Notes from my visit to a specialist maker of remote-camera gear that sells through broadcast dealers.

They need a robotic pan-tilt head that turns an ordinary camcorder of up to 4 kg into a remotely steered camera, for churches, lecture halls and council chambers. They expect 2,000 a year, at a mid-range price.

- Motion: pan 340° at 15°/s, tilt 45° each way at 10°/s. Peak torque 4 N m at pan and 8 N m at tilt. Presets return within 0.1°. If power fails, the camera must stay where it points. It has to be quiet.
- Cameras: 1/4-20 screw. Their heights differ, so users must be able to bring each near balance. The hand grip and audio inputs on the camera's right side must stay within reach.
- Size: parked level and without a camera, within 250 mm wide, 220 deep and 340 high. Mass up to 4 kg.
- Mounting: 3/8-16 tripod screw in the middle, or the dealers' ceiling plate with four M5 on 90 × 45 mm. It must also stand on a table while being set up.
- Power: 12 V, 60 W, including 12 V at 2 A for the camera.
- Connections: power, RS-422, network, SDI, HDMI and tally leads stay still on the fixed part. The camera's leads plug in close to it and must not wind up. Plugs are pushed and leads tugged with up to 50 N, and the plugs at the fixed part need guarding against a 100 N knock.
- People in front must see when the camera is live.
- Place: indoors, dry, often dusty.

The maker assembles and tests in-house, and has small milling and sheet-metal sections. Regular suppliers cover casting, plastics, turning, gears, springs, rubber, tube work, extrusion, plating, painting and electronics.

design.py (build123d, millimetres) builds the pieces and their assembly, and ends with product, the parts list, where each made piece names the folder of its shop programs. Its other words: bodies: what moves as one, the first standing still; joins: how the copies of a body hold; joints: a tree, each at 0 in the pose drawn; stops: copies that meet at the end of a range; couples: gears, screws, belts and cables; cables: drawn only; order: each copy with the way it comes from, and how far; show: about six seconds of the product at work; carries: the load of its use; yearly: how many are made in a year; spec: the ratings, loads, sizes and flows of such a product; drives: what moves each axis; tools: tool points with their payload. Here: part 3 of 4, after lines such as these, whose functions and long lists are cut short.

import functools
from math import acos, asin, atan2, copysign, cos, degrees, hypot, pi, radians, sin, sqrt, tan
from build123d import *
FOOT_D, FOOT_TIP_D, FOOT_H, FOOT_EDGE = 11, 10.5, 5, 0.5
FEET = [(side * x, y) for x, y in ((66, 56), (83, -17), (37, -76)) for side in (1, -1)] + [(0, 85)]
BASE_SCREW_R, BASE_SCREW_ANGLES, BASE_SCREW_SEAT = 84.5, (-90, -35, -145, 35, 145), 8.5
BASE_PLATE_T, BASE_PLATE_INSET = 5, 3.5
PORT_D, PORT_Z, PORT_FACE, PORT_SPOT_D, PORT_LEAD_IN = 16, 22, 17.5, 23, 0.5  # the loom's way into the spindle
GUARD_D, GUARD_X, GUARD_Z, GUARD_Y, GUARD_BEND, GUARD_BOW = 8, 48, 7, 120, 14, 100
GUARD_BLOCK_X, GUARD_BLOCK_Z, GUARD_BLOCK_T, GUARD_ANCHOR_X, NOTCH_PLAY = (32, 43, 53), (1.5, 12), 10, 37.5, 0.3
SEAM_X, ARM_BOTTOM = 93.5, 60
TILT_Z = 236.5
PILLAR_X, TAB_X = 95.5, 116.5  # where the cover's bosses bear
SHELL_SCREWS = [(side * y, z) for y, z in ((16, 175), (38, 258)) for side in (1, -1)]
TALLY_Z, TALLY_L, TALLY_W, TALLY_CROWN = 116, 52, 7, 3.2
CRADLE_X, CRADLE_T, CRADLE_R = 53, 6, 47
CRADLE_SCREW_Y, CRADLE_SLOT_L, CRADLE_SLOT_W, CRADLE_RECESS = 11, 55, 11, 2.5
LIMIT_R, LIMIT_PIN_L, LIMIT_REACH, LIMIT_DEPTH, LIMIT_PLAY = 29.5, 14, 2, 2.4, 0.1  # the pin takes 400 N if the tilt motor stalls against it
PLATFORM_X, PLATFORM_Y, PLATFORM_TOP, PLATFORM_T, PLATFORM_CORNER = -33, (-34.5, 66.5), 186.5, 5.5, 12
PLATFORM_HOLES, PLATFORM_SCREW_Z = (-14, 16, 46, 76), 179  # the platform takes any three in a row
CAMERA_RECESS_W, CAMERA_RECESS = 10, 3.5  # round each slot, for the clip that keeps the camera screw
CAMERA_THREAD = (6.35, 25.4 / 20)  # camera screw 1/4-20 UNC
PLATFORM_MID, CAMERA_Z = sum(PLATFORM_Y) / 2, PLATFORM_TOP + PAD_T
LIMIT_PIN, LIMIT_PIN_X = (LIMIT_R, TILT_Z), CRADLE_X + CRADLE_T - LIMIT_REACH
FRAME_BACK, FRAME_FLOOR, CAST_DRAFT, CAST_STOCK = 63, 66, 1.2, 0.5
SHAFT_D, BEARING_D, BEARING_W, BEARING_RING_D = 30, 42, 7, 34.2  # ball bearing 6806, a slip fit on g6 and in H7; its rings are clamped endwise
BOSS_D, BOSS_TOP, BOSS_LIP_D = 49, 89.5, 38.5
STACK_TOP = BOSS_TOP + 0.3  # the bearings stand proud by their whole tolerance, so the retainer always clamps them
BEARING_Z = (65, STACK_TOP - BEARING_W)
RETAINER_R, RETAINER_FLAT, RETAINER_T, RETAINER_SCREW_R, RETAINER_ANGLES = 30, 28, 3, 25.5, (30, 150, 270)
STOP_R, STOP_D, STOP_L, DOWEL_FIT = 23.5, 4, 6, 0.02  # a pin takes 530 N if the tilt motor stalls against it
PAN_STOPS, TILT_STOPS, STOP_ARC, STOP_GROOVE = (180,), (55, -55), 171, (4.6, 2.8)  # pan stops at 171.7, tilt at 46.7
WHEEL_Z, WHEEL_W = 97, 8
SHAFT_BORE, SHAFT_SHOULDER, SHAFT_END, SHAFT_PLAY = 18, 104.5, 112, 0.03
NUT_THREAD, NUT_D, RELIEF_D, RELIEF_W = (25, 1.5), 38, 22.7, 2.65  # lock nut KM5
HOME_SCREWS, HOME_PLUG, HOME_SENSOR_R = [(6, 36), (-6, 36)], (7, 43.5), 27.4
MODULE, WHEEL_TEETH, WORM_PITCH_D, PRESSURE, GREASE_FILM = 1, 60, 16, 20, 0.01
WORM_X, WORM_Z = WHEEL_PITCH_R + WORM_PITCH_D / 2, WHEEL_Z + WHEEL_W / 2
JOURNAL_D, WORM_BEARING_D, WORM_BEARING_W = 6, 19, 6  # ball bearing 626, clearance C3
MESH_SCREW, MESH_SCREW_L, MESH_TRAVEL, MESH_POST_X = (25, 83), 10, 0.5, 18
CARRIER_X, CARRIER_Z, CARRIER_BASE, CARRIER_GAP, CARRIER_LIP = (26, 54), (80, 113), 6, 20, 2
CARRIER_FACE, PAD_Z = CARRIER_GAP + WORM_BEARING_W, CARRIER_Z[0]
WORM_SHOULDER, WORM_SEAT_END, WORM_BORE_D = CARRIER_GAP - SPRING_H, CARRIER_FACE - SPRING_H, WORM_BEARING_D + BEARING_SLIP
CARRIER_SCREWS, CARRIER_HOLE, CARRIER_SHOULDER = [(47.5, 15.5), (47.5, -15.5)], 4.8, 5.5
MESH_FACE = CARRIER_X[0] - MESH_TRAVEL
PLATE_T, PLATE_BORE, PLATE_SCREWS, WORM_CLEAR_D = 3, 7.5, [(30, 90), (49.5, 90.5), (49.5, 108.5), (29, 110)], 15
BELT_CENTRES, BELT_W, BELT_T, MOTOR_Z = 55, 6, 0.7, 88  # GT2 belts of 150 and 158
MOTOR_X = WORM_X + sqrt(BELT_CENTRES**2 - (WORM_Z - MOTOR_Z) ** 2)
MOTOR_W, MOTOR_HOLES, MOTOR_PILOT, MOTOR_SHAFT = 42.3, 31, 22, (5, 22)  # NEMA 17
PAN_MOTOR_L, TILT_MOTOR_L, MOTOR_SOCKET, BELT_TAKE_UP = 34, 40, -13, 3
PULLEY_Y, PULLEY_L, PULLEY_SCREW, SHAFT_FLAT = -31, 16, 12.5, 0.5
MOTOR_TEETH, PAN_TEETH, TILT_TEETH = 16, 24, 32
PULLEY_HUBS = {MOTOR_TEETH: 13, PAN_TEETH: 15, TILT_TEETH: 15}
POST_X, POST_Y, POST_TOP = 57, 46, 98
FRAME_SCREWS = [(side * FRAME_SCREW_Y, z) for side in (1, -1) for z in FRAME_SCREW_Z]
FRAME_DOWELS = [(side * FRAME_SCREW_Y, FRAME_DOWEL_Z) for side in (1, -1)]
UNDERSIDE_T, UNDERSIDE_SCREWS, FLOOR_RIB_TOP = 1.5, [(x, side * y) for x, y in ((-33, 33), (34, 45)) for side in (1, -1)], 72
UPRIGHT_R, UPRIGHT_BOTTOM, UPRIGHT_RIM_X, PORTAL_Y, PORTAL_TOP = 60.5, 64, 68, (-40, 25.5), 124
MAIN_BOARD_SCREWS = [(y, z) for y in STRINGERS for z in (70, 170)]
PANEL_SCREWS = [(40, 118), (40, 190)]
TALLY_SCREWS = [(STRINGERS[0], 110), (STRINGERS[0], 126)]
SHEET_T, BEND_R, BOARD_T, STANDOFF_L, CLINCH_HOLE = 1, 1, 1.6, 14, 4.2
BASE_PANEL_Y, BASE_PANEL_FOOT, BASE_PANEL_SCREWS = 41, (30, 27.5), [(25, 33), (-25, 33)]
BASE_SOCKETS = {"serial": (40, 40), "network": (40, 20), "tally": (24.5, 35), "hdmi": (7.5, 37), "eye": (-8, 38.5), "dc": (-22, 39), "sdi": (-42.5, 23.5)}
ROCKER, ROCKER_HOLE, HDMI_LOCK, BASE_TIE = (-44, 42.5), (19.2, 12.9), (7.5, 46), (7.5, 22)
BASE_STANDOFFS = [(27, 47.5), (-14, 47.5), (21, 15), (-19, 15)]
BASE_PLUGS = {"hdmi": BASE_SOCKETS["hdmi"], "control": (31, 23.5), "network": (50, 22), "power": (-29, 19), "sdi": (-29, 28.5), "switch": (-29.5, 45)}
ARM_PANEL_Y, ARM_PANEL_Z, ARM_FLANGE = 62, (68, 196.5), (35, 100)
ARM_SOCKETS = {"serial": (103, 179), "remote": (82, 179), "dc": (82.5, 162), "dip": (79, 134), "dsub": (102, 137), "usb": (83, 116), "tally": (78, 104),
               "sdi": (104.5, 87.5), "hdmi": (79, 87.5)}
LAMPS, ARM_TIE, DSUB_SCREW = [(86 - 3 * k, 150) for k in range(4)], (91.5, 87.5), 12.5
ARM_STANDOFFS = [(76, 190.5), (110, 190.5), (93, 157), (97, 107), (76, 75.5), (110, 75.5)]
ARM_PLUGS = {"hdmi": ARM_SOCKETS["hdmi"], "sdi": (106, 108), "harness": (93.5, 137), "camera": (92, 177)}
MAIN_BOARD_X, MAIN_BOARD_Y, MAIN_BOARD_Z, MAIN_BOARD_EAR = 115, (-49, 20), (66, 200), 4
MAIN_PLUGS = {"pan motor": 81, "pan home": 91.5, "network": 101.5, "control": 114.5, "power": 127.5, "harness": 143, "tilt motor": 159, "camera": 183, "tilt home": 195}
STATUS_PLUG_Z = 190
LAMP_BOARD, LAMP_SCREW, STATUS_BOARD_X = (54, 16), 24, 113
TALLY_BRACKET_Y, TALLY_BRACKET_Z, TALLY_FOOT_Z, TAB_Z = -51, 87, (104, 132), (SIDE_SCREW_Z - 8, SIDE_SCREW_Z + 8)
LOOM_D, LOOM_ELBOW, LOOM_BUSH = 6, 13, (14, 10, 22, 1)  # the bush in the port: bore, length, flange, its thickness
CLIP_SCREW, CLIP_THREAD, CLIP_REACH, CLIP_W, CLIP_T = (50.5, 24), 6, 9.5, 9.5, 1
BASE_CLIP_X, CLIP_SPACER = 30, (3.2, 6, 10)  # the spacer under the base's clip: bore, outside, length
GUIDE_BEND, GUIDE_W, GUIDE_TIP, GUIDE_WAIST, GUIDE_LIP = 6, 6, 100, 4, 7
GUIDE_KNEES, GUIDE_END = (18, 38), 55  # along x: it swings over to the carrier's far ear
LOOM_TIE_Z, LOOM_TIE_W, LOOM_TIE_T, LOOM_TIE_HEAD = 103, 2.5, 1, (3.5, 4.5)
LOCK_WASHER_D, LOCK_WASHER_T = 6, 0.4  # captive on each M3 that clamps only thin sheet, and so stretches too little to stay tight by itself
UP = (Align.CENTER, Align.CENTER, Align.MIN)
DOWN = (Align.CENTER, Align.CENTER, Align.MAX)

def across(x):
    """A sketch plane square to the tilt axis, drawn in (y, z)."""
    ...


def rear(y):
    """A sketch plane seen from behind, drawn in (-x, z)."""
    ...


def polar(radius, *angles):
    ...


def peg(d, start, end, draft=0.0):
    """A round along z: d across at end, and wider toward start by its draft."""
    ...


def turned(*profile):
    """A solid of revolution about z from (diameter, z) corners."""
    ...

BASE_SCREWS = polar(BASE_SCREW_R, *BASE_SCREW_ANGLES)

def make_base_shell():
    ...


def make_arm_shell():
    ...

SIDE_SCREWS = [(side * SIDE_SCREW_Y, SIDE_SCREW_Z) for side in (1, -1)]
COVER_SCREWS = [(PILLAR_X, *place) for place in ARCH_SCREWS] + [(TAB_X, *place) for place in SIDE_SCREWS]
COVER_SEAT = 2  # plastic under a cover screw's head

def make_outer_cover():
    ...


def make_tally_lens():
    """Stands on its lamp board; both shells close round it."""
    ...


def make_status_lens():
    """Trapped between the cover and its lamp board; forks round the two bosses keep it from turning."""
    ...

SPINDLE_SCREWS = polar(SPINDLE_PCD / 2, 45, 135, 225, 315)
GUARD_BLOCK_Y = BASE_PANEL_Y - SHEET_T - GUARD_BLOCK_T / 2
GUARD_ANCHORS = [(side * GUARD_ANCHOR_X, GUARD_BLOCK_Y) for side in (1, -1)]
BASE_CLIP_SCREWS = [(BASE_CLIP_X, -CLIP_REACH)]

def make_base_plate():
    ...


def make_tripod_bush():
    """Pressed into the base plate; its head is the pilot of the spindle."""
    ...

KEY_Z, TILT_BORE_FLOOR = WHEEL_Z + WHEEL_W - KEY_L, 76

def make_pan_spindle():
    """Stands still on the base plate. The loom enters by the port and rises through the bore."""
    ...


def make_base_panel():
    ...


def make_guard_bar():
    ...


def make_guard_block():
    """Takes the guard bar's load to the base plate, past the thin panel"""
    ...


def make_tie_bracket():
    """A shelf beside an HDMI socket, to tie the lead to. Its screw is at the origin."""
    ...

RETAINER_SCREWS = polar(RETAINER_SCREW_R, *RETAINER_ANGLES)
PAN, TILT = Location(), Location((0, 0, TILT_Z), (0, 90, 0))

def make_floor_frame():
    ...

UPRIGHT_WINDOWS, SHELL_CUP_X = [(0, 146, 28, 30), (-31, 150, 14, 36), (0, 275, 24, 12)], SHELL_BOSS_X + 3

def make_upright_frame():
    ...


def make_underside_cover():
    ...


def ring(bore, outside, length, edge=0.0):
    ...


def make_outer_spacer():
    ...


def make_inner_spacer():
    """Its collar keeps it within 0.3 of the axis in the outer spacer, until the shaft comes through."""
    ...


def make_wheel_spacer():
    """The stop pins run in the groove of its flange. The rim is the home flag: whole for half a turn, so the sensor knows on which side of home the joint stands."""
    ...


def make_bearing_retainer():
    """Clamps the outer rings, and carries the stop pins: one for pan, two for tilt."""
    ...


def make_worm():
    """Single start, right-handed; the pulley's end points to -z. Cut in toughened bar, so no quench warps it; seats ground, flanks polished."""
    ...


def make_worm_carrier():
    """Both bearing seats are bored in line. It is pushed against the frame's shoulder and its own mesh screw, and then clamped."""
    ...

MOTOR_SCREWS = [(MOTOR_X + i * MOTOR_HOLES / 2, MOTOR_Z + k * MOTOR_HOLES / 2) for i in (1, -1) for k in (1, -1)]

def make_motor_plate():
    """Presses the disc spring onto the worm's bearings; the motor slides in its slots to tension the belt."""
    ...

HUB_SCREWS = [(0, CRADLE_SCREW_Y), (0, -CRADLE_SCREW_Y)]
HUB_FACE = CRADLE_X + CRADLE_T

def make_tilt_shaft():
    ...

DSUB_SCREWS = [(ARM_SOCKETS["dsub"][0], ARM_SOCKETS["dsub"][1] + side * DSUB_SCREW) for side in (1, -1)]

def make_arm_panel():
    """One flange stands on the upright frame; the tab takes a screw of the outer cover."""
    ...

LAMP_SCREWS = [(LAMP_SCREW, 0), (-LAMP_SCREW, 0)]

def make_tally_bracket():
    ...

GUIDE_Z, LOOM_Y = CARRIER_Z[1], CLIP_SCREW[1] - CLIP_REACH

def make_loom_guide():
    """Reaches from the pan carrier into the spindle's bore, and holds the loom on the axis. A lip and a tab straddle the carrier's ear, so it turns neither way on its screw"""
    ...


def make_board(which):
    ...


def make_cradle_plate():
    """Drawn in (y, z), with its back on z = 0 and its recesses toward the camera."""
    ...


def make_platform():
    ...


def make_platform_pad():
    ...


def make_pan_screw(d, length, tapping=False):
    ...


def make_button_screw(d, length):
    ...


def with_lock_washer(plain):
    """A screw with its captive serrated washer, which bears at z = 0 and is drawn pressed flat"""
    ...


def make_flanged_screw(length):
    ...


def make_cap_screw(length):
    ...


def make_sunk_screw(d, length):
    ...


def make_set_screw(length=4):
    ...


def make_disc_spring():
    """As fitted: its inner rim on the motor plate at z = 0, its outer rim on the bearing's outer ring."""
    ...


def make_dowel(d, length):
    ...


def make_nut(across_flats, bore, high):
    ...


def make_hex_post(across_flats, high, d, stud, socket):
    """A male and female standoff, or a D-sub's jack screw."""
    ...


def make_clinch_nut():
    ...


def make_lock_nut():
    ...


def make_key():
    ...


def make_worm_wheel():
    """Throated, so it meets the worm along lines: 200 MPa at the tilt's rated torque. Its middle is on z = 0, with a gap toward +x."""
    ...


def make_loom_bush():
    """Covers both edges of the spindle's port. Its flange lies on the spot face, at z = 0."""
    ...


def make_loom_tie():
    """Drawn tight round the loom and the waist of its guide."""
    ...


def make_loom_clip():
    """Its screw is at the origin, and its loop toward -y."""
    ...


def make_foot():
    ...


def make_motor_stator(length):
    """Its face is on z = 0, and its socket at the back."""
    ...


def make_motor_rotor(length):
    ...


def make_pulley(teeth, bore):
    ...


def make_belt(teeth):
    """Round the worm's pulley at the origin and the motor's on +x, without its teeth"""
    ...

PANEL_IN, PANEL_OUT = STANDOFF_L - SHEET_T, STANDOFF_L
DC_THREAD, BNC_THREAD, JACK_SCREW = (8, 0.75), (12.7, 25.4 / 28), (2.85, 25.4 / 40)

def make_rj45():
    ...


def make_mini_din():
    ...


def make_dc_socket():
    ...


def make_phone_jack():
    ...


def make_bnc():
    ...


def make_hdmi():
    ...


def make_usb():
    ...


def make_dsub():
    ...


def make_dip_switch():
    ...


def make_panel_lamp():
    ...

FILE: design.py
def make_infrared_eye():
    return turned((0, 0), (7, 0), (7, PANEL_IN - 1), (5, PANEL_IN - 1), (5, PANEL_OUT), (4, PANEL_OUT + 1.2), (2, PANEL_OUT + 1.9), (0, PANEL_OUT + 2))


ROCKER_TERMINAL, ROCKER_DEPTH = 3.5, 17.1


def make_rocker():
    with BuildPart() as switch:
        Box(21, 15, 2, align=UP)
        Box(19, 12.7, 11, align=DOWN)
        with BuildSketch(Plane.XZ):
            Polygon((-8.3, 2), (8.3, 2), (8.3, 3), (0, 3.2), (-8.3, 5.1), align=None)
        extrude(amount=5, both=True)
        with BuildSketch(Plane.XZ):  # barbs behind the panel
            for side in (1, -1):
                Polygon((side * 9, -SHEET_T), (side * 10, -SHEET_T), (side * 9.4, -6), (side * 9, -6), align=None)
        extrude(amount=3, both=True)
        with Locations((ROCKER_TERMINAL, 0), (-ROCKER_TERMINAL, 0)):
            Box(0.8, 4.8, ROCKER_DEPTH, align=DOWN)
    return switch.part


CAMERA_SCREW_L, E_CLIP_D, E_CLIP_T, E_CLIP_Z = 12, 4, 0.7, 6.5  # from the screw's head
CAMERA_THREAD_START = E_CLIP_Z + E_CLIP_T + 0.05


def make_camera_screw():
    """Captive: undone, it drops flush with the pad and hangs in the platform's recess by its clip."""
    d = CAMERA_THREAD[0]
    with BuildPart() as screw:
        add(turned((0, -4), (21, -4), (22, -3.5), (22, -0.5), (21, 0), (d, 0), (d, E_CLIP_Z), (E_CLIP_D, E_CLIP_Z), (E_CLIP_D, CAMERA_THREAD_START), (d, CAMERA_THREAD_START),
                   (d, CAMERA_SCREW_L - 0.6), (d - 1.2, CAMERA_SCREW_L), (0, CAMERA_SCREW_L)))
        with PolarLocations(12, 12):
            Cylinder(2, 10, mode=Mode.SUBTRACT)
    return screw.part


def make_e_clip():
    """Open toward +y."""
    with BuildPart() as clip:
        with BuildSketch():
            Circle(4.5)
            Circle(E_CLIP_D / 2, mode=Mode.SUBTRACT)
            Polygon((-1.67, 0), (1.67, 0), (1.67, 2), (3, 5), (-3, 5), (-1.67, 2), align=None, mode=Mode.SUBTRACT)
            with Locations(*polar(2, 225, 315)):
                Circle(1.1, mode=Mode.SUBTRACT)
        extrude(amount=E_CLIP_T)
    return clip.part


LENS_Z = 52  # over the camcorder's sole


def make_camcorder():
    """The payload, standing on its tripod socket"""
    def slab(profile, x0, x1, edge):
        with BuildPart() as body:
            with BuildSketch(across(x0)) as side:
                Polygon(*profile, align=None)
                fillet(side.vertices(), edge)
            extrude(amount=x1 - x0, dir=(1, 0, 0))
            chamfer(body.faces().filter_by(Plane.YZ).edges(), edge / 2)
        return body.part
    with BuildPart() as camera:
        add(slab([(-28, 0), (112, 0), (112, 92), (60, 100), (-28, 100)], -48, 46, 10))  # body
        with Locations(Plane.XZ * Pos(0, LENS_Z)):  # lens with its rings
            add(turned((0, 20), (92, 20), (92, 62), (86, 62), (86, 70), (91, 70), (91, 96), (85, 96), (85, 104), (93, 104), (93, 140), (88, 140), (88, 165), (0, 165)))
        with BuildSketch(Plane.XZ.offset(164) * Pos(0, LENS_Z + 2)) as hood:
            Rectangle(146, 110)
            chamfer(hood.vertices(), 14)
            fillet(hood.vertices(), 10)
        extrude(amount=34)
        for y, size in ((198, (130, 86)), (170, (104, 80))):
            with BuildSketch(Plane.XZ.offset(y) * Pos(0, LENS_Z + 2)):
                RectangleRounded(*size, 3)
        loft(mode=Mode.SUBTRACT)
        with Locations(Plane.XZ * Pos(0, LENS_Z)):
            add(turned((0, 171), (76, 171), (70, 158), (58, 158), (50, 146), (30, 146), (0, 151)), mode=Mode.SUBTRACT)
        add(slab([(-128, 136), (-60, 130), (60, 140), (100, 140), (100, 160), (60, 160), (-128, 166)], -17, 17, 6))  # handle
        add(slab([(-62, 90), (40, 92), (0, 114), (-4, 138), (-52, 134), (-46, 112)], -12, 12, 4))
        add(slab([(60, 92), (108, 88), (96, 150), (68, 150)], -14, 14, 4))
        add(slab([(-92, 80), (10, 80), (10, 112), (-60, 110)], -50, -18, 8))  # zoom rocker
        add(slab([(-134, 133), (-96, 133), (-96, 162), (-134, 162)], -28, 28, 8))  # microphone
        add(slab([(-88, 134), (-20, 137), (-20, 163), (-88, 163)], -10, 50, 8))  # folded screen
        add(slab([(-106, 114), (-62, 122), (-62, 160), (-124, 160)], -72, -26, 6))  # audio inputs
        add(slab([(-98, 150), (-66, 150), (-76, 176), (-104, 176)], -56, -14, 4))
        with Locations(Plane.XZ * Pos(-52, 188)):  # microphone holder
            add(turned((26, 86), (34, 86), (34, 124), (26, 124)))
        with Locations(Location((0, 84, 148), (-82, 0, 0))):  # viewfinder and eyecup
            add(turned((0, 0), (40, 0), (46, 56), (72, 84), (70, 92), (40, 70), (0, 70)))
        add(peg(CAMERA_THREAD[0], 0, 7), mode=Mode.SUBTRACT)
    return camera.part


# ======================================================================== Assembly

HEAD = Pos(0, 0, FOOT_H)
JOINTS = [HEAD * PAN, HEAD * TILT]  # copy 1 of a joint's piece is pan's, copy 2 is tilt's
OVER, OUT = Rot(180, 0, 0), HEAD * Plane.YZ.location  # a screw from below; what is drawn in (y, z, x)
DRIVE_FACE = Plane.XZ.offset(CARRIER_FACE).location  # where the motor plate lies, drawn in a joint's (x, z)
WORM_AT = Location((WORM_X, 0, WORM_Z), (-90, 0, 0))
WORM_PULLEY, MOTOR_PULLEY = [Plane.XZ.offset(-PULLEY_Y).location * Pos(x, z) for x, z in ((WORM_X, WORM_Z), (MOTOR_X, MOTOR_Z))]
MOTOR_AT = DRIVE_FACE * Pos(MOTOR_X, MOTOR_Z)
BELT_AT = WORM_PULLEY * Location((0, 0, 1.5), (0, 0, -degrees(asin((WORM_Z - MOTOR_Z) / BELT_CENTRES))))
BASE_FACE, ARM_FACE = HEAD * rear(BASE_PANEL_Y).location, HEAD * rear(ARM_PANEL_Y).location

BASE_DECK, ARM_DECK = BASE_FACE * Pos(0, 0, -PANEL_OUT), ARM_FACE * Pos(0, 0, -PANEL_OUT)  # the socket side of their boards
TALLY_LAMP = HEAD * Plane((SEAM_X, TALLY_BRACKET_Y, TALLY_Z), x_dir=(0, 0, 1), z_dir=(0, -1, 0)).location
STATUS_LAMP = OUT * Pos(0, TILT_Z, STATUS_BOARD_X)
CRADLE_AT = OUT * Pos(0, 0, HUB_FACE)
CLIPS_AT = [HEAD * Pos(*CLIP_SCREW, GUIDE_Z + SHEET_T), HEAD * Location((*BASE_CLIP_SCREWS[0], BASE_PLATE_T + CLIP_SPACER[2]), (0, 0, 180))]


def on(face, place, z=0):
    return face * Pos(-place[0], place[1], z)


def both(kind):
    return [on(BASE_DECK, BASE_SOCKETS[kind]), on(ARM_DECK, ARM_SOCKETS[kind])]


def set_screw_at(pulley, shaft_d):
    return pulley * Location((0, shaft_d / 2 - SHAFT_FLAT + 4, PULLEY_SCREW), (-90, 0, 0))


if __name__ == "__main__":
    (wheel, worm, carrier, motor_plate, retainer), lamp_board, home_board = [make() for make in (
        make_worm_wheel, make_worm, make_worm_carrier, make_motor_plate, make_bearing_retainer)], make_board("lamp"), make_board("home")
    clinch, standoff, motor_pulley = make_clinch_nut(), ring(3, CLINCH_HOLE, STANDOFF_L), make_pulley(MOTOR_TEETH, MOTOR_SHAFT[0])
    assembly = Compound(children=[
        HEAD * make_base_plate(),  # Base plate-1
        HEAD * make_tripod_bush(),  # Tripod bush-1
        HEAD * make_pan_spindle(),  # Pan spindle-1
        *[HEAD * Pos(x, y) * OVER * make_sunk_screw(4, 12) for x, y in SPINDLE_SCREWS],  # Spindle screw
        HEAD * make_base_shell(),  # Base shell-1
        *[HEAD * Pos(x, y, BASE_SCREW_SEAT) * make_pan_screw(3, 8) for x, y in BASE_SCREWS],  # Base shell screw
        *[HEAD * Pos(x, y) * make_foot() for x, y in FEET],  # Foot
        HEAD * make_base_panel(),  # Base panel-1
        *[HEAD * Pos(x, y) * OVER * make_sunk_screw(3, 8) for x, y in BASE_PANEL_SCREWS],  # Base panel screw
        HEAD * Pos(0, BASE_PANEL_Y, GUARD_Z) * make_guard_bar(),  # Guard bar-1
        *[HEAD * Location((0, GUARD_BLOCK_Y, 0), (0, 0, turn)) * make_guard_block() for turn in (0, 180)],  # Guard block
        *[on(BASE_FACE, (x, GUARD_Z), -SHEET_T - GUARD_BLOCK_T) * OVER * make_button_screw(4, 16) for x in (GUARD_X, -GUARD_X)],  # Guard screw
        *[HEAD * Pos(x, y) * OVER * make_sunk_screw(3, 12) for x, y in GUARD_ANCHORS],  # Guard block screw
        OUT * Pos(0, PORT_Z, PORT_FACE) * make_loom_bush(),  # Loom bush-1
        HEAD * Pos(*BASE_CLIP_SCREWS[0], BASE_PLATE_T) * ring(*CLIP_SPACER),  # Clip spacer-1
        BASE_DECK * Pos(0, 0, -BOARD_T) * make_board("base"),  # Base board-1
        on(BASE_FACE, ROCKER) * make_rocker(),  # Power switch-1
        on(BASE_DECK, BASE_SOCKETS["network"]) * make_rj45(),  # Network socket-1
        on(BASE_DECK, BASE_SOCKETS["eye"]) * make_infrared_eye(),  # Infrared receiver-1
        on(BASE_FACE, HDMI_LOCK) * make_pan_screw(3, 5),  # HDMI lock screw-1

        HEAD * make_arm_panel(),  # Arm panel-1
        *[OUT * Pos(y, z, UPRIGHT_RIM_X + SHEET_T) * with_lock_washer(make_button_screw(3, 6)) for y, z in PANEL_SCREWS],  # Arm panel screw
        ARM_DECK * Pos(0, 0, -BOARD_T) * make_board("connector"),  # Connector board-1
        on(ARM_DECK, ARM_SOCKETS["remote"]) * make_mini_din(),  # Remote socket-1
        on(ARM_DECK, ARM_SOCKETS["dip"]) * make_dip_switch(),  # DIP switch-1
        on(ARM_DECK, ARM_SOCKETS["dsub"]) * make_dsub(),  # RS-232 socket-1
        *[on(ARM_FACE, place) * make_hex_post(4.75, 4.8, JACK_SCREW[0], 5, 3.5) for place in DSUB_SCREWS],  # Jack screw
        on(ARM_DECK, ARM_SOCKETS["usb"]) * make_usb(),  # USB socket-1
        *[on(ARM_DECK, place) * make_panel_lamp() for place in LAMPS[:2]],  # Red lamp
        on(ARM_DECK, LAMPS[2]) * make_panel_lamp(),  # Green lamp-1
        on(ARM_DECK, LAMPS[3]) * make_panel_lamp(),  # Yellow lamp-1

        *[at * make_rj45() for at in both("serial")],  # Serial socket
        *[at * make_phone_jack() for at in both("tally")],  # Tally jack
        *[at * Rot(0, 0, turn) * make_hdmi() for at, turn in zip(both("hdmi"), (0, 90))],  # HDMI socket
        *[at * make_dc_socket() for at in both("dc")],  # DC socket
        *[at * Pos(0, 0, PANEL_OUT) * make_nut(10, DC_THREAD[0], 2) for at in both("dc")],  # DC socket nut
        *[at * make_bnc() for at in both("sdi")],  # SDI socket
        *[at * Pos(0, 0, PANEL_OUT) * make_nut(15, BNC_THREAD[0], 2.5) for at in both("sdi")],  # SDI socket nut
        *[at * make_tie_bracket() for at in (on(BASE_FACE, BASE_TIE), on(ARM_FACE, ARM_TIE) * Rot(0, 0, -90))],  # Tie bracket
        *[at * with_lock_washer(make_pan_screw(3, 5)) for at in (on(BASE_FACE, BASE_TIE, SHEET_T), on(ARM_FACE, ARM_TIE, SHEET_T))],  # Tie bracket screw
        *[on(BASE_DECK, place) * standoff for place in BASE_STANDOFFS],  # Panel standoff
        *[on(ARM_DECK, place) * standoff for place in ARM_STANDOFFS],  # Panel standoff
        *[on(BASE_DECK, place, -BOARD_T) * OVER * make_button_screw(3, 6) for place in BASE_STANDOFFS],  # Board screw
        *[on(ARM_DECK, place, -BOARD_T) * OVER * make_button_screw(3, 6) for place in ARM_STANDOFFS],  # Board screw
        *[HEAD * Pos(x, y, BASE_PLATE_T + SHEET_T) * clinch for x, y in BASE_PANEL_SCREWS],  # Clinch nut
        *[at * OVER * clinch for at in (on(BASE_FACE, HDMI_LOCK, -SHEET_T), on(BASE_FACE, BASE_TIE, -SHEET_T), on(ARM_FACE, ARM_TIE, -SHEET_T))],  # Clinch nut
        *[OUT * Pos(y, z, TAB_X - SHEET_T) * OVER * clinch for y, z in SIDE_SCREWS],  # Clinch nut

        HEAD * make_floor_frame(),  # Floor frame-1
        OUT * make_upright_frame(),  # Upright frame-1
        *[OUT * Pos(y, z, UPRIGHT_RIM_X) * make_cap_screw(12) for y, z in FRAME_SCREWS],  # Frame screw
        *[OUT * Pos(y, z, POST_X) * make_dowel(4, 12) for y, z in FRAME_DOWELS],  # Frame dowel
        HEAD * Pos(0, 0, FRAME_BACK - UNDERSIDE_T) * make_underside_cover(),  # Underside cover-1
        *[HEAD * Pos(x, y, FRAME_BACK - UNDERSIDE_T) * OVER * with_lock_washer(make_button_screw(3, 8)) for x, y in UNDERSIDE_SCREWS],  # Underside screw
        JOINTS[1] * make_tilt_shaft(),  # Tilt shaft-1
        OUT * Pos(*LIMIT_PIN, LIMIT_PIN_X) * make_dowel(STOP_D, LIMIT_PIN_L),  # Cradle stop pin-1

        *[j * Pos(0, 0, z) * ring(SHAFT_D, BEARING_RING_D, BEARING_W, 0.3) for j in JOINTS for z in BEARING_Z],  # Main bearing inner ring
        *[j * Pos(0, 0, z) * ring(BEARING_RING_D + 0.1, BEARING_D, BEARING_W, 0.3) for j in JOINTS for z in BEARING_Z],  # Main bearing outer ring
        *[j * Pos(0, 0, BEARING_Z[0] + BEARING_W) * make_outer_spacer() for j in JOINTS],  # Outer spacer
        *[j * Pos(0, 0, BEARING_Z[0] + BEARING_W) * make_inner_spacer() for j in JOINTS],  # Inner spacer
        *[j * Pos(0, 0, STACK_TOP) * retainer for j in JOINTS],  # Bearing retainer
        *[j * Pos(x, y, STACK_TOP + RETAINER_T) * make_sunk_screw(3, 10) for j in JOINTS for x, y in RETAINER_SCREWS],  # Retainer screw
        *[j * Pos(x, y, STACK_TOP) * make_dowel(STOP_D, STOP_L) for j, stops in zip(JOINTS, (PAN_STOPS, TILT_STOPS)) for x, y in polar(STOP_R, *stops)],  # Stop pin
        *[j * Pos(0, 0, BOSS_TOP) * home_board for j in JOINTS],  # Home board
        *[j * Pos(x, y, BOSS_TOP + BOARD_T) * make_button_screw(3, 6) for j in JOINTS for x, y in HOME_SCREWS],  # Home board screw
        *[j * make_wheel_spacer() for j in JOINTS],  # Wheel spacer
        *[j * Pos(0, 0, KEY_Z) * make_key() for j in JOINTS],  # Key
        *[j * Pos(0, 0, WORM_Z) * wheel for j in JOINTS],  # Worm wheel
        *[j * Pos(0, 0, WHEEL_Z + WHEEL_W) * make_lock_nut() for j in JOINTS],  # Lock nut

        *[j * carrier for j in JOINTS],  # Worm carrier
        *[j * Pos(x, y, PAD_Z + CARRIER_BASE) * make_cap_screw(12) for j in JOINTS for x, y in CARRIER_SCREWS],  # Carrier screw
        *[j * WORM_AT * worm for j in JOINTS],  # Worm
        *[j * WORM_AT * Pos(0, 0, z) * ring(JOURNAL_D, 10.2, WORM_BEARING_W) for j in JOINTS for z in (WORM_SHOULDER, -WORM_SEAT_END)],  # Worm bearing inner ring
        *[j * WORM_AT * Pos(0, 0, z) * ring(10.3, WORM_BEARING_D, WORM_BEARING_W, 0.3) for j in JOINTS for z in (WORM_SHOULDER, -WORM_SEAT_END)],  # Worm bearing outer ring
        *[j * WORM_AT * Pos(0, 0, -CARRIER_FACE) * make_disc_spring() for j in JOINTS],  # Worm disc spring
        *[j * Plane.YZ.location * Pos(*MESH_SCREW, MESH_FACE + MESH_SCREW_L) * make_set_screw(MESH_SCREW_L) for j in JOINTS],  # Mesh screw
        *[j * DRIVE_FACE * motor_plate for j in JOINTS],  # Motor plate
        *[j * DRIVE_FACE * Pos(x, z, PLATE_T) * make_button_screw(3, 8) for j in JOINTS for x, z in PLATE_SCREWS],  # Motor plate screw
        JOINTS[0] * MOTOR_AT * make_motor_stator(PAN_MOTOR_L),  # Pan motor stator-1
        JOINTS[0] * MOTOR_AT * make_motor_rotor(PAN_MOTOR_L),  # Pan motor rotor-1
        JOINTS[1] * MOTOR_AT * make_motor_stator(TILT_MOTOR_L),  # Tilt motor stator-1
        JOINTS[1] * MOTOR_AT * make_motor_rotor(TILT_MOTOR_L),  # Tilt motor rotor-1
        *[j * DRIVE_FACE * Pos(x, z, PLATE_T) * make_button_screw(3, 6) for j in JOINTS for x, z in MOTOR_SCREWS],  # Motor screw
        *[j * MOTOR_PULLEY * motor_pulley for j in JOINTS],  # Motor pulley
        JOINTS[0] * WORM_PULLEY * make_pulley(PAN_TEETH, JOURNAL_D),  # Pan worm pulley-1
        JOINTS[1] * WORM_PULLEY * make_pulley(TILT_TEETH, JOURNAL_D),  # Tilt worm pulley-1
        *[j * set_screw_at(at, d) * make_set_screw() for j in JOINTS for at, d in ((WORM_PULLEY, JOURNAL_D), (MOTOR_PULLEY, MOTOR_SHAFT[0]))],  # Set screw
        JOINTS[0] * BELT_AT * make_belt(PAN_TEETH),  # Pan belt-1
        JOINTS[1] * BELT_AT * make_belt(TILT_TEETH),  # Tilt belt-1
        *[at * make_loom_clip() for at in CLIPS_AT],  # Loom clip
        CLIPS_AT[0] * Pos(0, 0, 2 * CLIP_T) * make_button_screw(3, 8),  # Loom clip screw-1
        CLIPS_AT[1] * Pos(0, 0, 2 * CLIP_T) * make_button_screw(3, 16),  # Clip spacer screw-1
        HEAD * make_loom_guide(),  # Loom guide-1
        HEAD * Pos(0, 0, LOOM_TIE_Z) * make_loom_tie(),  # Loom tie-1

        HEAD * make_tally_bracket(),  # Tally bracket-1
        *[OUT * Pos(y, z, PAD_Z + SHEET_T) * with_lock_washer(make_button_screw(3, 6)) for y, z in TALLY_SCREWS],  # Tally bracket screw
        *[at * lamp_board for at in (TALLY_LAMP, STATUS_LAMP)],  # Lamp board
        TALLY_LAMP * Pos(0, 0, BOARD_T) * make_tally_lens(),  # Tally lens-1
        *[TALLY_LAMP * Pos(x, y, -SHEET_T) * OVER * make_pan_screw(2.2, 9.5, True) for x, y in LAMP_SCREWS],  # Tally lamp screw
        STATUS_LAMP * Pos(0, 0, BOARD_T) * make_status_lens(),  # Status lens-1
        *[STATUS_LAMP * Pos(x, y) * OVER * make_pan_screw(2.2, 6.5, True) for x, y in LAMP_SCREWS],  # Status lamp screw
        *[OUT * Pos(y, z, PAD_Z) * make_hex_post(5.5, MAIN_BOARD_X - PAD_Z, 3, 6, 8) for y, z in MAIN_BOARD_SCREWS],  # Main board standoff
        OUT * Pos(0, 0, MAIN_BOARD_X) * make_board("main"),  # Main board-1
        *[OUT * Pos(y, z, MAIN_BOARD_X + BOARD_T) * make_button_screw(3, 6) for y, z in MAIN_BOARD_SCREWS],  # Main board screw
        HEAD * make_arm_shell(),  # Arm shell-1
        *[OUT * Pos(y, z, SHELL_CUP_X) * make_pan_screw(2.9, 9.5, True) for y, z in SHELL_SCREWS],  # Arm shell screw
        HEAD * make_outer_cover(),  # Outer cover-1
        *[OUT * Pos(y, z, x + COVER_SEAT) * make_pan_screw(3, 8) for x, y, z in COVER_SCREWS],  # Cover screw

        CRADLE_AT * make_cradle_plate(),  # Cradle plate-1
        *[CRADLE_AT * Pos(y, TILT_Z, CRADLE_RECESS - CRADLE_T) * OVER * make_flanged_screw(12) for _, y in HUB_SCREWS],  # Hub screw
        HEAD * make_platform(),  # Platform-1
        *[CRADLE_AT * Pos(y, PLATFORM_SCREW_Z) * make_sunk_screw(3, 12) for y in PLATFORM_HOLES[:3]],  # Platform screw
        HEAD * Pos(0, 0, PLATFORM_TOP) * make_platform_pad(),  # Platform pad-1
        HEAD * Pos(0, PLATFORM_MID, PLATFORM_TOP - PLATFORM_T) * make_camera_screw(),  # Camera screw-1
        HEAD * Pos(0, PLATFORM_MID, PLATFORM_TOP - PLATFORM_T + E_CLIP_Z) * make_e_clip(),  # Camera screw clip-1
        HEAD * Pos(0, PLATFORM_MID, CAMERA_Z) * make_camcorder(),  # Camcorder-1
    ])


# ======================================================================== Product

def copies(name, *numbers):
    """The copies of a piece: those numbered, or the first to the last of a range."""
    return [f"{name}-{n}" for n in (range(numbers[0], numbers[1] + 1) if len(numbers) == 2 else numbers)]


def share(name, each, k):
    """The copies that belong to joint k: 1 is pan, 2 is tilt."""
    return copies(name, each * (k - 1) + 1, each * k)


def thread(size, start, end, male=False):
    return {"male": male, "d": size[0], "pitch": size[1], "from": list(start), "to": list(end)}


def axial(size, start, end, male=False, at=(0, 0)):
    return thread(size, (*at, start), (*at, end), male)


def made(name, material, finish, **more):
    return {name: {"folder": name.lower().replace(" ", "_"), "material": material, "finish": finish, **more}}


def bought(what, *names, **more):
    return {name: {"bought": what, **more} for name in names}


def combi_screw(head, length, *names, finish="blackened steel"):
    return bought(f"{head} screw M3x{length} with captive serrated lock washer, DIN 6900-4", *names, material="bolt steel 23MnB4", finish=finish,
                  threads=[axial(M3, 0, LOCK_WASHER_T - length, True)])


def put(what, way=None, travel=20, **more):
    return {"put": [what] if isinstance(what, str) else what, **({"from": list(way), "travel": travel} if way else {}), **more}


M3, M4 = (3, 0.5), (4, 0.7)
PX, NX, PY, NY, PZ, NZ = (1, 0, 0), (-1, 0, 0), (0, 1, 0), (0, -1, 0), (0, 0, 1), (0, 0, -1)
BLACK, COATED, ALLOY = "#1e1e21 plastic", "#1e1e21 paint", "aluminium"
NAMES = ("Pan", "Tilt")
BASE_SOCKET_COPIES = ["Serial socket-1", "Network socket-1", "Tally jack-1", "HDMI socket-1", "Infrared receiver-1", "DC socket-1", "SDI socket-1"]
ARM_SOCKET_COPIES = ["Serial socket-2", "Remote socket-1", "DC socket-2", "Red lamp-1", "Red lamp-2", "Green lamp-1", "Yellow lamp-1", "DIP switch-1", "RS-232 socket-1",
                     "USB socket-1", "Tally jack-2", "SDI socket-2", "HDMI socket-2"]
MOTOR_THREADS = [axial(M3, 0, -4.5, at=(x - MOTOR_X, z - MOTOR_Z)) for x, z in MOTOR_SCREWS]


def pulley_thread(teeth, bore):
    return [thread(M3, (0, PULLEY_HUBS[teeth] / 2, PULLEY_SCREW), (0, bore / 2, PULLEY_SCREW))]


def on_shaft(k):
    return [*share("Main bearing inner ring", 2, k), *[f"{name}-{k}" for name in ("Inner spacer", "Wheel spacer", "Key", "Worm wheel", "Lock nut")]]


def on_frame(k):
    return [*share("Main bearing outer ring", 2, k), *share("Retainer screw", 3, k), *share("Home board screw", 2, k), *share("Carrier screw", 2, k),
            *share("Worm bearing outer ring", 2, k), *share("Motor plate screw", len(PLATE_SCREWS), k), *share("Motor screw", 4, k), f"{NAMES[k - 1]} motor stator-1", f"{NAMES[k - 1]} belt-1",
            *[f"{name}-{k}" for name in ("Outer spacer", "Bearing retainer", "Home board", "Worm carrier", "Worm disc spring", "Mesh screw", "Motor plate")]]


def bearing_steps(k, way, pins):
    """Bearings, retainer and home board go into a frame."""
    bearing = lambda n: [f"Main bearing outer ring-{n}", f"Main bearing inner ring-{n}"]
    return [put(bearing(2 * k - 1), way, 35), put(f"Outer spacer-{k}", way, 30), put(f"Inner spacer-{k}", way, 30), put(bearing(2 * k), way),
            {"group": f"retainer {k}", "steps": [put(f"Bearing retainer-{k}"), put(pins, way)]}, put(f"@retainer {k}", way), put(share("Retainer screw", 3, k), way),
            put(f"Home board-{k}", way), put(share("Home board screw", 2, k), way)]


def wheel_steps(k, way, outward):
    """The wheel is keyed to its shaft, and the drive slides into mesh with it, up to the frame's shoulder and post."""
    name, bearing = NAMES[k - 1], lambda n: [f"Worm bearing outer ring-{n}", f"Worm bearing inner ring-{n}"]
    return [put(f"Wheel spacer-{k}", way, 25), put(f"Key-{k}", way), put(f"Worm wheel-{k}", way), put(f"Lock nut-{k}", way),
            {"group": f"drive {k}", "steps": [
                put(f"Worm carrier-{k}"), put(f"Mesh screw-{k}", [-v for v in outward]),
                {"group": f"worm {k}", "steps": [put(f"Worm-{k}"), put(bearing(2 * k - 1), PY), put(bearing(2 * k), NY, 35)]}, put(f"@worm {k}", NY, 60),
                put(f"Worm disc spring-{k}", NY, 30), put(f"Motor plate-{k}", NY, 30), put(share("Motor plate screw", len(PLATE_SCREWS), k), NY),
                put([f"{name} motor stator-1", f"{name} motor rotor-1"], PY, 30), put(share("Motor screw", 4, k), NY),
                # The endless belt is looped round both pulleys and slid on with them
                put([f"{name} worm pulley-1", f"Motor pulley-{k}"], NY, 25), put(f"{name} belt-1", in_place="wound"), put(share("Set screw", 2, k), way)]},
            put(f"@drive {k}", path=[[6 * v for v in outward], [60 * v for v in way]]), put(share("Carrier screw", 2, k), way, 35)]


def drive_joints(k):
    name, at = NAMES[k - 1].lower(), lambda place: list((JOINTS[k - 1] * place).position)
    return [{"name": f"{name} {part}", "type": "hinge", "on": "arm", "moves": f"{name} {part}", "at": at(place), "axis": list(PY)} for part, place in (("worm", WORM_AT), ("motor", MOTOR_AT))]


def bends(corners, radii):
    """Points and directions along straight runs that are joined by arcs."""
    points = [Vector(corner) for corner in corners]
    ways = [(b - a).normalized() for a, b in zip(points, points[1:])]
    marks = [(points[0], ways[0])]
    for point, before, after, radius in zip(points[1:], ways, ways[1:], radii):
        reach = radius * tan(radians(before.get_angle(after)) / 2)
        marks += [(point - before * reach, before), (point + after * reach, after)]
    return marks + [(points[-1], ways[-1])]


def run(d, *corners):
    return bends(corners, [3.3 * d] * len(corners))


def cable(d, colour, base=(), arm=()):
    marks = [("base", *mark) for mark in base] + [("arm", *mark) for mark in arm]
    marks = [mark for k, mark in enumerate(marks) if k == 0 or (mark[1] - marks[k - 1][1]).length > 0.5]
    return {"d": d, "finish": f"{colour} rubber",
            "through": [[body, [round(v, 2) for v in point + Vector(0, 0, FOOT_H)], [round(v, 3) for v in way]] for body, point, way in marks]}


def lead(d, colour, *corners):
    """A cable within the arm."""
    return cable(d, colour, arm=run(d, *corners))


BASE_BACK, ARM_BACK = [y - PANEL_OUT - BOARD_T for y in (BASE_PANEL_Y, ARM_PANEL_Y)]  # the plug side of the panel boards
LOOM_LOW, LOOM_Z = [z + CLIP_T + LOOM_D / 2 for z in (BASE_PLATE_T + CLIP_SPACER[2], GUIDE_Z + SHEET_T)]  # the middle of each clip
# The loom's leads. HDMI: 19 micro-coax of 0.35; power: two wires AWG 20 of 1.3; control: eight AWG 30; network: two twisted pairs AWG 30; SDI: one 75 ohm coax of 1.3
LANE_R, LANES = 1.7, {"hdmi": (2, 20), "power": (2.6, 105), "control": (2.2, 195), "network": (1.8, 267), "sdi": (1.3, 321)}  # each one's size, and its place round the bundle in the arm's clip
PLUG_H = 4.5  # where a lead leaves its plug, over a panel board
PLUG_X, LEAD_LANE_Y = MAIN_BOARD_X + BOARD_T + 2.2, 31  # leads come round the main board's rear edge here


def base_plug(name):
    return (BASE_PLUGS[name][0], BASE_BACK - PLUG_H, BASE_PLUGS[name][1])


def arm_plug(name):
    return (ARM_PLUGS[name][0], ARM_BACK - PLUG_H, ARM_PLUGS[name][1])


def with_y(point, y):
    return (point[0], y, point[2])


def to_main(name, x):
    """The last corners of a lead: outward from x, round the main board's edge and into its plug."""
    z = MAIN_PLUGS[name]
    return [(x, LEAD_LANE_Y, z), (PLUG_X, LEAD_LANE_Y, z), (PLUG_X, MAIN_BOARD_Y[1] - 2, z)]


def to_connector(name):
    return [with_y(arm_plug(name), LEAD_LANE_Y), arm_plug(name)]


def loom_middle():
    """From the base's clip in at the spindle's port, up the bore, and along the guide to the arm's clip."""
    near, far = GUIDE_KNEES
    corners = [(BASE_CLIP_X, 0, LOOM_LOW), (0, 0, LOOM_LOW), (0, 0, LOOM_Z), (near, 0, LOOM_Z), (far, LOOM_Y, LOOM_Z), (CLIP_SCREW[0], LOOM_Y, LOOM_Z)]
    return bends(corners, [LOOM_ELBOW, LOOM_Z - GUIDE_Z + GUIDE_BEND, 18, 18])


def loom(name, colour, first, joins, leaves, last):
    """One lead of the loom. It joins the bundle and leaves it so far outside the two clips; first and last are its corners beyond."""
    (d, angle), middle, lane = LANES[name], loom_middle(), []
    offset, ahead = Vector(0, *polar(LANE_R, angle)[0]), Vector(PX)
    for point, way in reversed(middle):
        if way.get_angle(ahead) > 1:
            offset = offset.rotate(Axis((0, 0, 0), ahead.cross(way)), ahead.get_angle(way))
        lane, ahead = [(point + offset, way), *lane], way
    (start, onward), (end, outward) = lane[0], lane[-1]
    return cable(d, colour, base=run(d, *first, start - onward * joins, start) + [mark for mark in lane if mark[0].Z < FRAME_BACK],
                 arm=[mark for mark in lane if mark[0].Z > FRAME_BACK] + run(d, end, end + outward * leaves, *last))


def round_spindle(name, y, last):
    """From a plug on the far side, round the front of the spindle to a corner over or under the loom."""
    start = base_plug(name)
    return [start, with_y(start, y), (last[0], y, start[2]), last]


def status_wire(y, colour):
    """With a loop in front of the main board, so that the cover can be lifted off and unplugged."""
    lamp, past, top, low = STATUS_BOARD_X + LAMP_PLUG_Z, MAIN_BOARD_X + BOARD_T + 1, MAIN_BOARD_Z[1], STATUS_PLUG_Z - 22
    corners = [(lamp, TILT_Z - LAMP_PLUG), (lamp, top + 15), (past, top + 8), (past, top - 2), (PLUG_X + 6, top - 6), (PLUG_X + 6, low), (PLUG_X, low), (PLUG_X, STATUS_PLUG_Z - 2)]
    return lead(0.8, colour, *[(x, y, z) for x, z in corners])


def motor_lead(k, length):
    start = tuple(((PAN, TILT)[k - 1] * Pos(MOTOR_X + MOTOR_SOCKET, length + 3 - CARRIER_FACE, MOTOR_Z)).position)
    return lead(2.4, "black", start, with_y(start, start[1] + 9), *to_main(f"{NAMES[k - 1].lower()} motor", 104))

def switch_wire(side):
    start, end = (ROCKER[0] + side * ROCKER_TERMINAL, BASE_PANEL_Y - ROCKER_DEPTH, ROCKER[1]), base_plug("switch")
    end = (end[0], end[1], end[2] + 2 * side)
    return cable(1.6, "red", base=run(1.6, start, with_y(start, 12 + 2 * side), with_y(end, 12 + 2 * side), end))


CAMERA_DROP = E_CLIP_Z - (PLATFORM_T - CAMERA_RECESS)  # until the camera screw hangs on its clip
CAMERA_TURNS = round(360 * CAMERA_DROP / CAMERA_THREAD[1])
HOME_Z, HOME_X = BOSS_TOP + BOARD_T + 1.5, HOME_PLUG[0] + 3
LAMP_PLUG, LAMP_PLUG_Z = LAMP_BOARD[1] / 2, BOARD_T + 1.5
HDMI_START, HDMI_END = Vector(base_plug("hdmi")) + (5, 0, 0), Vector(arm_plug("hdmi")) + (0, 0, 5)  # these two plugs lead off sideways

product = {
    "name": "Robotic pan-tilt camera head",
    "yearly": 2000,
    "pieces": {
        **made("Base shell", "ABS", BLACK), **made("Arm shell", "ABS", BLACK), **made("Outer cover", "ABS", BLACK),
        **made("Tally lens", "PC", "#e8262c plastic"), **made("Status lens", "PC", "#1f3cf5 plastic"),
        **made("Base plate", "aluminium 5052-H32", "black anodised aluminium"),
        **made("Tripod bush", "stainless steel 303", "stainless steel"),
        **made("Pan spindle", "aluminium 6061-T6", "black anodised aluminium", threads=[axial(NUT_THREAD, SHAFT_END, SHAFT_SHOULDER + RELIEF_W, True)]),
        **made("Base panel", "steel DC01", COATED), **made("Arm panel", "steel DC01", COATED), **made("Tie bracket", "steel DC01", COATED),
        **made("Tally bracket", "galvanised steel DX51D", "zinc steel"), **made("Loom guide", "galvanised steel DX51D", "zinc steel"),
        **made("Guard bar", "mild steel S235", "chrome"), **made("Guard block", "aluminium 6061-T6", ALLOY),
        **made("Floor frame", "aluminium A380", ALLOY), **made("Upright frame", "aluminium A380", ALLOY),
        **made("Underside cover", "aluminium 5052-H32", "black anodised aluminium"),
        **made("Outer spacer", "aluminium 6061-T6", ALLOY), **made("Inner spacer", "aluminium 6061-T6", ALLOY), **made("Wheel spacer", "aluminium 7075-T6", ALLOY),
        **made("Bearing retainer", "aluminium 7075-T6", ALLOY),
        **made("Worm", "alloy steel 42CrMo4", "steel"),
        **made("Worm carrier", "aluminium 6061-T6", ALLOY), **made("Motor plate", "aluminium 6061-T6", ALLOY),
        **made("Tilt shaft", "aluminium 7075-T6", "black anodised aluminium", threads=[axial(NUT_THREAD, SHAFT_END, SHAFT_SHOULDER + RELIEF_W, True)]),
        **made("Cradle plate", "aluminium 6061-T6", "chrome"), **made("Platform", "aluminium 6061-T6", "chrome"), **made("Platform pad", "rubber NR", "black rubber"),
        **made("Base board", "FR4", "green"), **made("Connector board", "FR4", "green"), **made("Main board", "FR4", "green"),
        **made("Lamp board", "FR4", "white"), **made("Home board", "FR4", "green"),

        **bought("stepper motor NEMA 17 x 34, 1.8 deg, 0.25 N m, 1 A", "Pan motor stator", finish="black paint", grams=175, threads=MOTOR_THREADS),
        **bought("stepper motor NEMA 17 x 34, 1.8 deg, 0.25 N m, 1 A", "Pan motor rotor", finish="steel", grams=45),
        **bought("stepper motor NEMA 17 x 40, 1.8 deg, 0.35 N m, 1 A", "Tilt motor stator", finish="black paint", grams=220, threads=MOTOR_THREADS),
        **bought("stepper motor NEMA 17 x 40, 1.8 deg, 0.35 N m, 1 A", "Tilt motor rotor", finish="steel", grams=60),
        **bought("throated worm wheel, module 1, 60 teeth, right hand, bore 30 H7 with keyway", "Worm wheel", material="phosphor bronze", finish="bronze"),
        **bought("timing pulley GT2, 16 teeth, bore 5", "Motor pulley", material="aluminium 6061-T6", finish=ALLOY, threads=pulley_thread(MOTOR_TEETH, MOTOR_SHAFT[0])),
        **bought("timing pulley GT2, 24 teeth, bore 6", "Pan worm pulley", material="aluminium 6061-T6", finish=ALLOY, threads=pulley_thread(PAN_TEETH, JOURNAL_D)),
        **bought("timing pulley GT2, 32 teeth, bore 6", "Tilt worm pulley", material="aluminium 6061-T6", finish=ALLOY, threads=pulley_thread(TILT_TEETH, JOURNAL_D)),
        **bought("timing belt GT2 150 x 6", "Pan belt", material="rubber CR", finish="black rubber"),
        **bought("timing belt GT2 158 x 6", "Tilt belt", material="rubber CR", finish="black rubber"),
        **bought("ball bearing 6806-2Z 30x42x7", "Main bearing inner ring", finish="steel", grams=10),
        **bought("ball bearing 6806-2Z 30x42x7", "Main bearing outer ring", finish="steel", grams=15),
        **bought("BEARING 626", "Worm bearing inner ring", "Worm bearing outer ring"),
        **bought("shaft lock nut KM5 M25x1.5", "Lock nut", finish="steel", grams=25, threads=[axial(NUT_THREAD, 0, SHAFT_END - WHEEL_Z - WHEEL_W)]),
        **bought("parallel key DIN 6885 B 4x4x12", "Key", material="steel C45", finish="steel"),
        **bought("ISO2338 4x12", "Frame dowel"), **bought("DIN6799 4", "Camera screw clip"),
        **bought("hardened dowel pin ISO 8734 4 m6 x 6", "Stop pin", material="bearing steel 100Cr6", finish="steel"),
        **bought("hardened dowel pin ISO 8734 4 m6 x 14", "Cradle stop pin", material="bearing steel 100Cr6", finish="steel"),
        **bought("disc spring DIN 2093 C 18 x 9.2 x 0.45, free height 1.05", "Worm disc spring", material="spring steel", finish="blackened steel"),
        **bought("flanged plain bush 14 x 16 x 10", "Loom bush", material="acetal (POM)", finish="white plastic"),
        **bought("nylon P-clip 6 mm for M3", "Loom clip", material="PA6", finish="white plastic"),
        **bought("nylon spacer 3.2 x 6 x 10", "Clip spacer", material="PA6", finish="white plastic"),
        **bought("nylon cable tie 2.5 mm", "Loom tie", material="PA6", finish="white plastic"),
        **bought("self-adhesive flat rubber foot 11 x 5", "Foot", material="rubber", finish="black rubber"),

        **bought("snap-in rocker switch 21 x 15, 6 A", "Power switch", material="PA6", finish="#a3261e plastic", grams=4),
        **bought("upright shielded RJ45 socket", "Serial socket", finish="nickel", grams=4),
        **bought("upright shielded RJ45 socket, category 5e", "Network socket", finish="nickel", grams=4),
        **bought("upright 3.5 mm jack socket", "Tally jack", finish="black plastic", grams=1),
        **bought("upright HDMI type A socket", "HDMI socket", finish="nickel", grams=2),
        **bought("upright locking DC socket 5.5 x 2.1, 5 A", "DC socket", finish="nickel", grams=4, threads=[axial(DC_THREAD, PANEL_OUT + 5, PANEL_IN, True)]),
        **bought("socket nut M8x0.75", "DC socket nut", material="brass C360", finish="nickel", threads=[axial(DC_THREAD, 0, 2)]),
        **bought("upright BNC socket 75 ohm", "SDI socket", finish="nickel", grams=12, threads=[axial(BNC_THREAD, PANEL_OUT + 8, PANEL_IN, True)]),
        **bought("socket nut 1/2-28 UNEF", "SDI socket nut", material="brass C360", finish="nickel", threads=[axial(BNC_THREAD, 0, 2.5)]),
        **bought("infrared receiver 38 kHz in a holder", "Infrared receiver", finish="black plastic", grams=1),
        **bought("upright mini-DIN 8 socket", "Remote socket", finish="black plastic", grams=4),
        **bought("DIP switch 8-way on a riser", "DIP switch", finish="#2f7fd0 plastic", grams=2),
        **bought("upright D-sub 9 socket", "RS-232 socket", finish="black plastic", grams=8, threads=[axial(JACK_SCREW, PANEL_IN, PANEL_IN - 6, at=(0, side * DSUB_SCREW)) for side in (1, -1)]),
        **bought("D-sub jack screw 4-40 UNC", "Jack screw", material="brass C360", finish="nickel", threads=[axial(JACK_SCREW, 0, -5, True)]),
        **bought("upright USB type A socket", "USB socket", finish="nickel", grams=2),
        **bought("red LED on a spacer, 2 V 5 mA", "Red lamp", finish="#c4201c plastic", grams=0.2),
        **bought("green LED on a spacer, 2 V 5 mA", "Green lamp", finish="#2fa043 plastic", grams=0.2),
        **bought("yellow LED on a spacer, 2 V 5 mA", "Yellow lamp", finish="#d8c52c plastic", grams=0.2),

        # Lock nuts, set screws, and the screws of spindle, frames, retainers, drives, hub and platform go in with medium threadlocker, which is no join here
        **bought("ISO10642 M4x12", "Spindle screw"), **bought("ISO10642 M3x12", "Platform screw", "Guard block screw"),
        **bought("ISO10642 M3x8", "Base panel screw"), **bought("ISO10642 M3x10", "Retainer screw"),
        **bought("ISO7045 M3x8", "Base shell screw", "Cover screw", finish="blackened steel"), **bought("ISO7045 M3x5", "HDMI lock screw"),
        **bought("ISO7380 M3x6", "Board screw", "Home board screw", "Motor screw", "Main board screw"),
        **combi_screw("button", 6, "Arm panel screw", "Tally bracket screw"), **combi_screw("button", 8, "Underside screw"), **combi_screw("pan head", 5, "Tie bracket screw", finish="zinc steel"),
        **bought("ISO7380 M3x8", "Motor plate screw", "Loom clip screw"), **bought("ISO7380 M3x16", "Clip spacer screw"), **bought("ISO7380 M4x16", "Guard screw"),
        **bought("flanged button screw ISO 7380-2 M4x12", "Hub screw", material="alloy steel 42CrMo4", finish="zinc steel", threads=[axial(M4, 0, -12, True)]),
        **bought("ISO4762 M4x12", "Frame screw", "Carrier screw"), **bought("ISO4026 M3x4", "Set screw"), **bought("ISO4026 M3x10", "Mesh screw"),
        **bought("TAPPING 2.9x9.5", "Arm shell screw"), **bought("TAPPING 2.2x9.5", "Tally lamp screw"), **bought("TAPPING 2.2x6.5", "Status lamp screw"),
        **bought("CLINCH M3", "Clinch nut"), **bought("STANDOFF M3x14", "Panel standoff", finish="blackened steel"),
        **bought("hex standoff M3 x 35, male and female", "Main board standoff", material="brass C360", finish="brass",
                 threads=[axial(M3, 0, -6, True), axial(M3, MAIN_BOARD_X - PAD_Z, MAIN_BOARD_X - PAD_Z - 8)]),
        **bought("camera thumb screw 1/4-20 UNC with a groove for a clip", "Camera screw", material="stainless steel 303", finish="stainless steel",
                 threads=[axial(CAMERA_THREAD, CAMERA_THREAD_START, CAMERA_SCREW_L, True)]),
        **bought("handheld camcorder", "Camcorder", finish="#b9babd plastic", grams=2400, prop=True, threads=[axial(CAMERA_THREAD, 0, 7)]),
    },
    "bodies": {
        "base": ["Base plate-1", *on_shaft(1)],
        "arm": ["Floor frame-1", "Upright frame-1", *copies("Frame screw", 1, 4), *copies("Frame dowel", 1, 2), "Underside cover-1", *copies("Underside screw", 1, 4),
                *on_frame(1), *on_frame(2), *copies("Stop pin", 1, 3), "Cradle stop pin-1", "Loom guide-1", "Loom tie-1", "Loom clip-1", "Loom clip screw-1",
                "Arm panel-1", *copies("Arm panel screw", 1, 2), "Connector board-1", *ARM_SOCKET_COPIES, *copies("Jack screw", 1, 2), "DC socket nut-2", "SDI socket nut-2",
                "Tie bracket-2", "Tie bracket screw-2", *copies("Panel standoff", 5, 10), *copies("Board screw", 5, 10), *copies("Clinch nut", 5, 7),
                "Tally bracket-1", *copies("Tally bracket screw", 1, 2), *copies("Lamp board", 1, 2), "Tally lens-1", *copies("Tally lamp screw", 1, 2),
                "Status lens-1", *copies("Status lamp screw", 1, 2), *copies("Main board standoff", 1, 4), "Main board-1", *copies("Main board screw", 1, 4),
                "Arm shell-1", *copies("Arm shell screw", 1, 4), "Outer cover-1", *copies("Cover screw", 1, 6)],
        "cradle": ["Tilt shaft-1", *on_shaft(2), "Cradle plate-1", *copies("Hub screw", 1, 2), "Platform-1", *copies("Platform screw", 1, 3), "Platform pad-1", "Camcorder-1"],
        "camera screw": ["Camera screw-1", "Camera screw clip-1"],
        **{f"{name.lower()} worm": [f"Worm-{k}", *share("Worm bearing inner ring", 2, k), f"{name} worm pulley-1", f"Set screw-{2 * k - 1}"] for k, name in enumerate(NAMES, 1)},
        **{f"{name.lower()} motor": [f"{name} motor rotor-1", f"Motor pulley-{k}", f"Set screw-{2 * k}"] for k, name in enumerate(NAMES, 1)},
    },
    "joins": [
        ["Tripod bush-1", "Base plate-1", "press"], ["Loom bush-1", "Pan spindle-1", "press"], ["Power switch-1", "Base panel-1", "snap"], ["Platform pad-1", "Platform-1", "glue"],
        *[[foot, "Base plate-1", "glue"] for foot in copies("Foot", 1, 7)],
        *[[part, "Base panel-1", "press"] for part in copies("Panel standoff", 1, 4) + copies("Clinch nut", 1, 4)],
        *[[part, "Arm panel-1", "press"] for part in copies("Panel standoff", 5, 10) + copies("Clinch nut", 5, 6)], ["Clinch nut-7", "Tally bracket-1", "press"],
        *[[socket, "Base board-1", "solder"] for socket in BASE_SOCKET_COPIES], *[[socket, "Connector board-1", "solder"] for socket in ARM_SOCKET_COPIES],
        *[[f"Stop pin-{n}", f"Bearing retainer-{k}", "press"] for n, k in ((1, 1), (2, 2), (3, 2))],
        ["Cradle stop pin-1", "Upright frame-1", "press"], ["Loom tie-1", "Loom guide-1", "tie"],
        *[[dowel, "Floor frame-1", "press"] for dowel in copies("Frame dowel", 1, 2)],
        *[[inner, f"Worm-{k}", "press"] for k in (1, 2) for inner in share("Worm bearing inner ring", 2, k)],
    ],
    "joints": [
        {"name": "pan", "type": "hinge", "on": "base", "moves": "arm", "at": [0, 0, FOOT_H + BEARING_Z[0]], "axis": list(PZ), "range": [-170, 170]},
        {"name": "tilt", "type": "hinge", "on": "arm", "moves": "cradle", "at": [BEARING_Z[0], 0, FOOT_H + TILT_Z], "axis": list(PX), "range": [-45, 45]},
        *drive_joints(1), *drive_joints(2),
        {"name": "camera screw", "type": "screw", "on": "cradle", "moves": "camera screw", "at": [0, PLATFORM_MID, FOOT_H + CAMERA_Z], "axis": list(PZ), "pitch": CAMERA_THREAD[1],
         "range": [-CAMERA_TURNS, 0]},
    ],
    "stops": [{"joint": "camera screw", "at": -CAMERA_TURNS, "between": ["Camera screw clip-1", "Platform-1"]}],
    "couples": [
        {"follows": "pan worm", "drive": "pan", "ratio": WHEEL_TEETH, "between": ["Worm-1", "Worm wheel-1"]},
        {"follows": "tilt worm", "drive": "tilt", "ratio": -WHEEL_TEETH, "between": ["Worm-2", "Worm wheel-2"]},
        *[{"follows": f"{name.lower()} motor", "drive": f"{name.lower()} worm", "between": [f"Motor pulley-{k}", f"{name} worm pulley-1"], "belt": f"{name} belt-1"} for k, name in enumerate(NAMES, 1)],
    ],
    # At 225 and 200 rpm the motors give about 0.2 and 0.28 N m. Through 90 and 120 to 1, and a worm that passes a quarter of it at a friction of 0.17,
    # that is 4.5 and 8.4 N m. The self-locking worms need no brake.
    "drives": [
        {"joint": "pan", "by": ["Pan motor stator-1", "Pan motor rotor-1"], "rated": 1.5, "peak": 4, "speed": 15},
        {"joint": "tilt", "by": ["Tilt motor stator-1", "Tilt motor rotor-1"], "rated": 4, "peak": 8, "speed": 10},
    ],
    "tools": [{"on": "Platform-1", "at": [0, PLATFORM_MID, FOOT_H + CAMERA_Z], "payload_kg": 4}],
    "carries": [{"on": ["Platform-1"], "newtons": 40}],
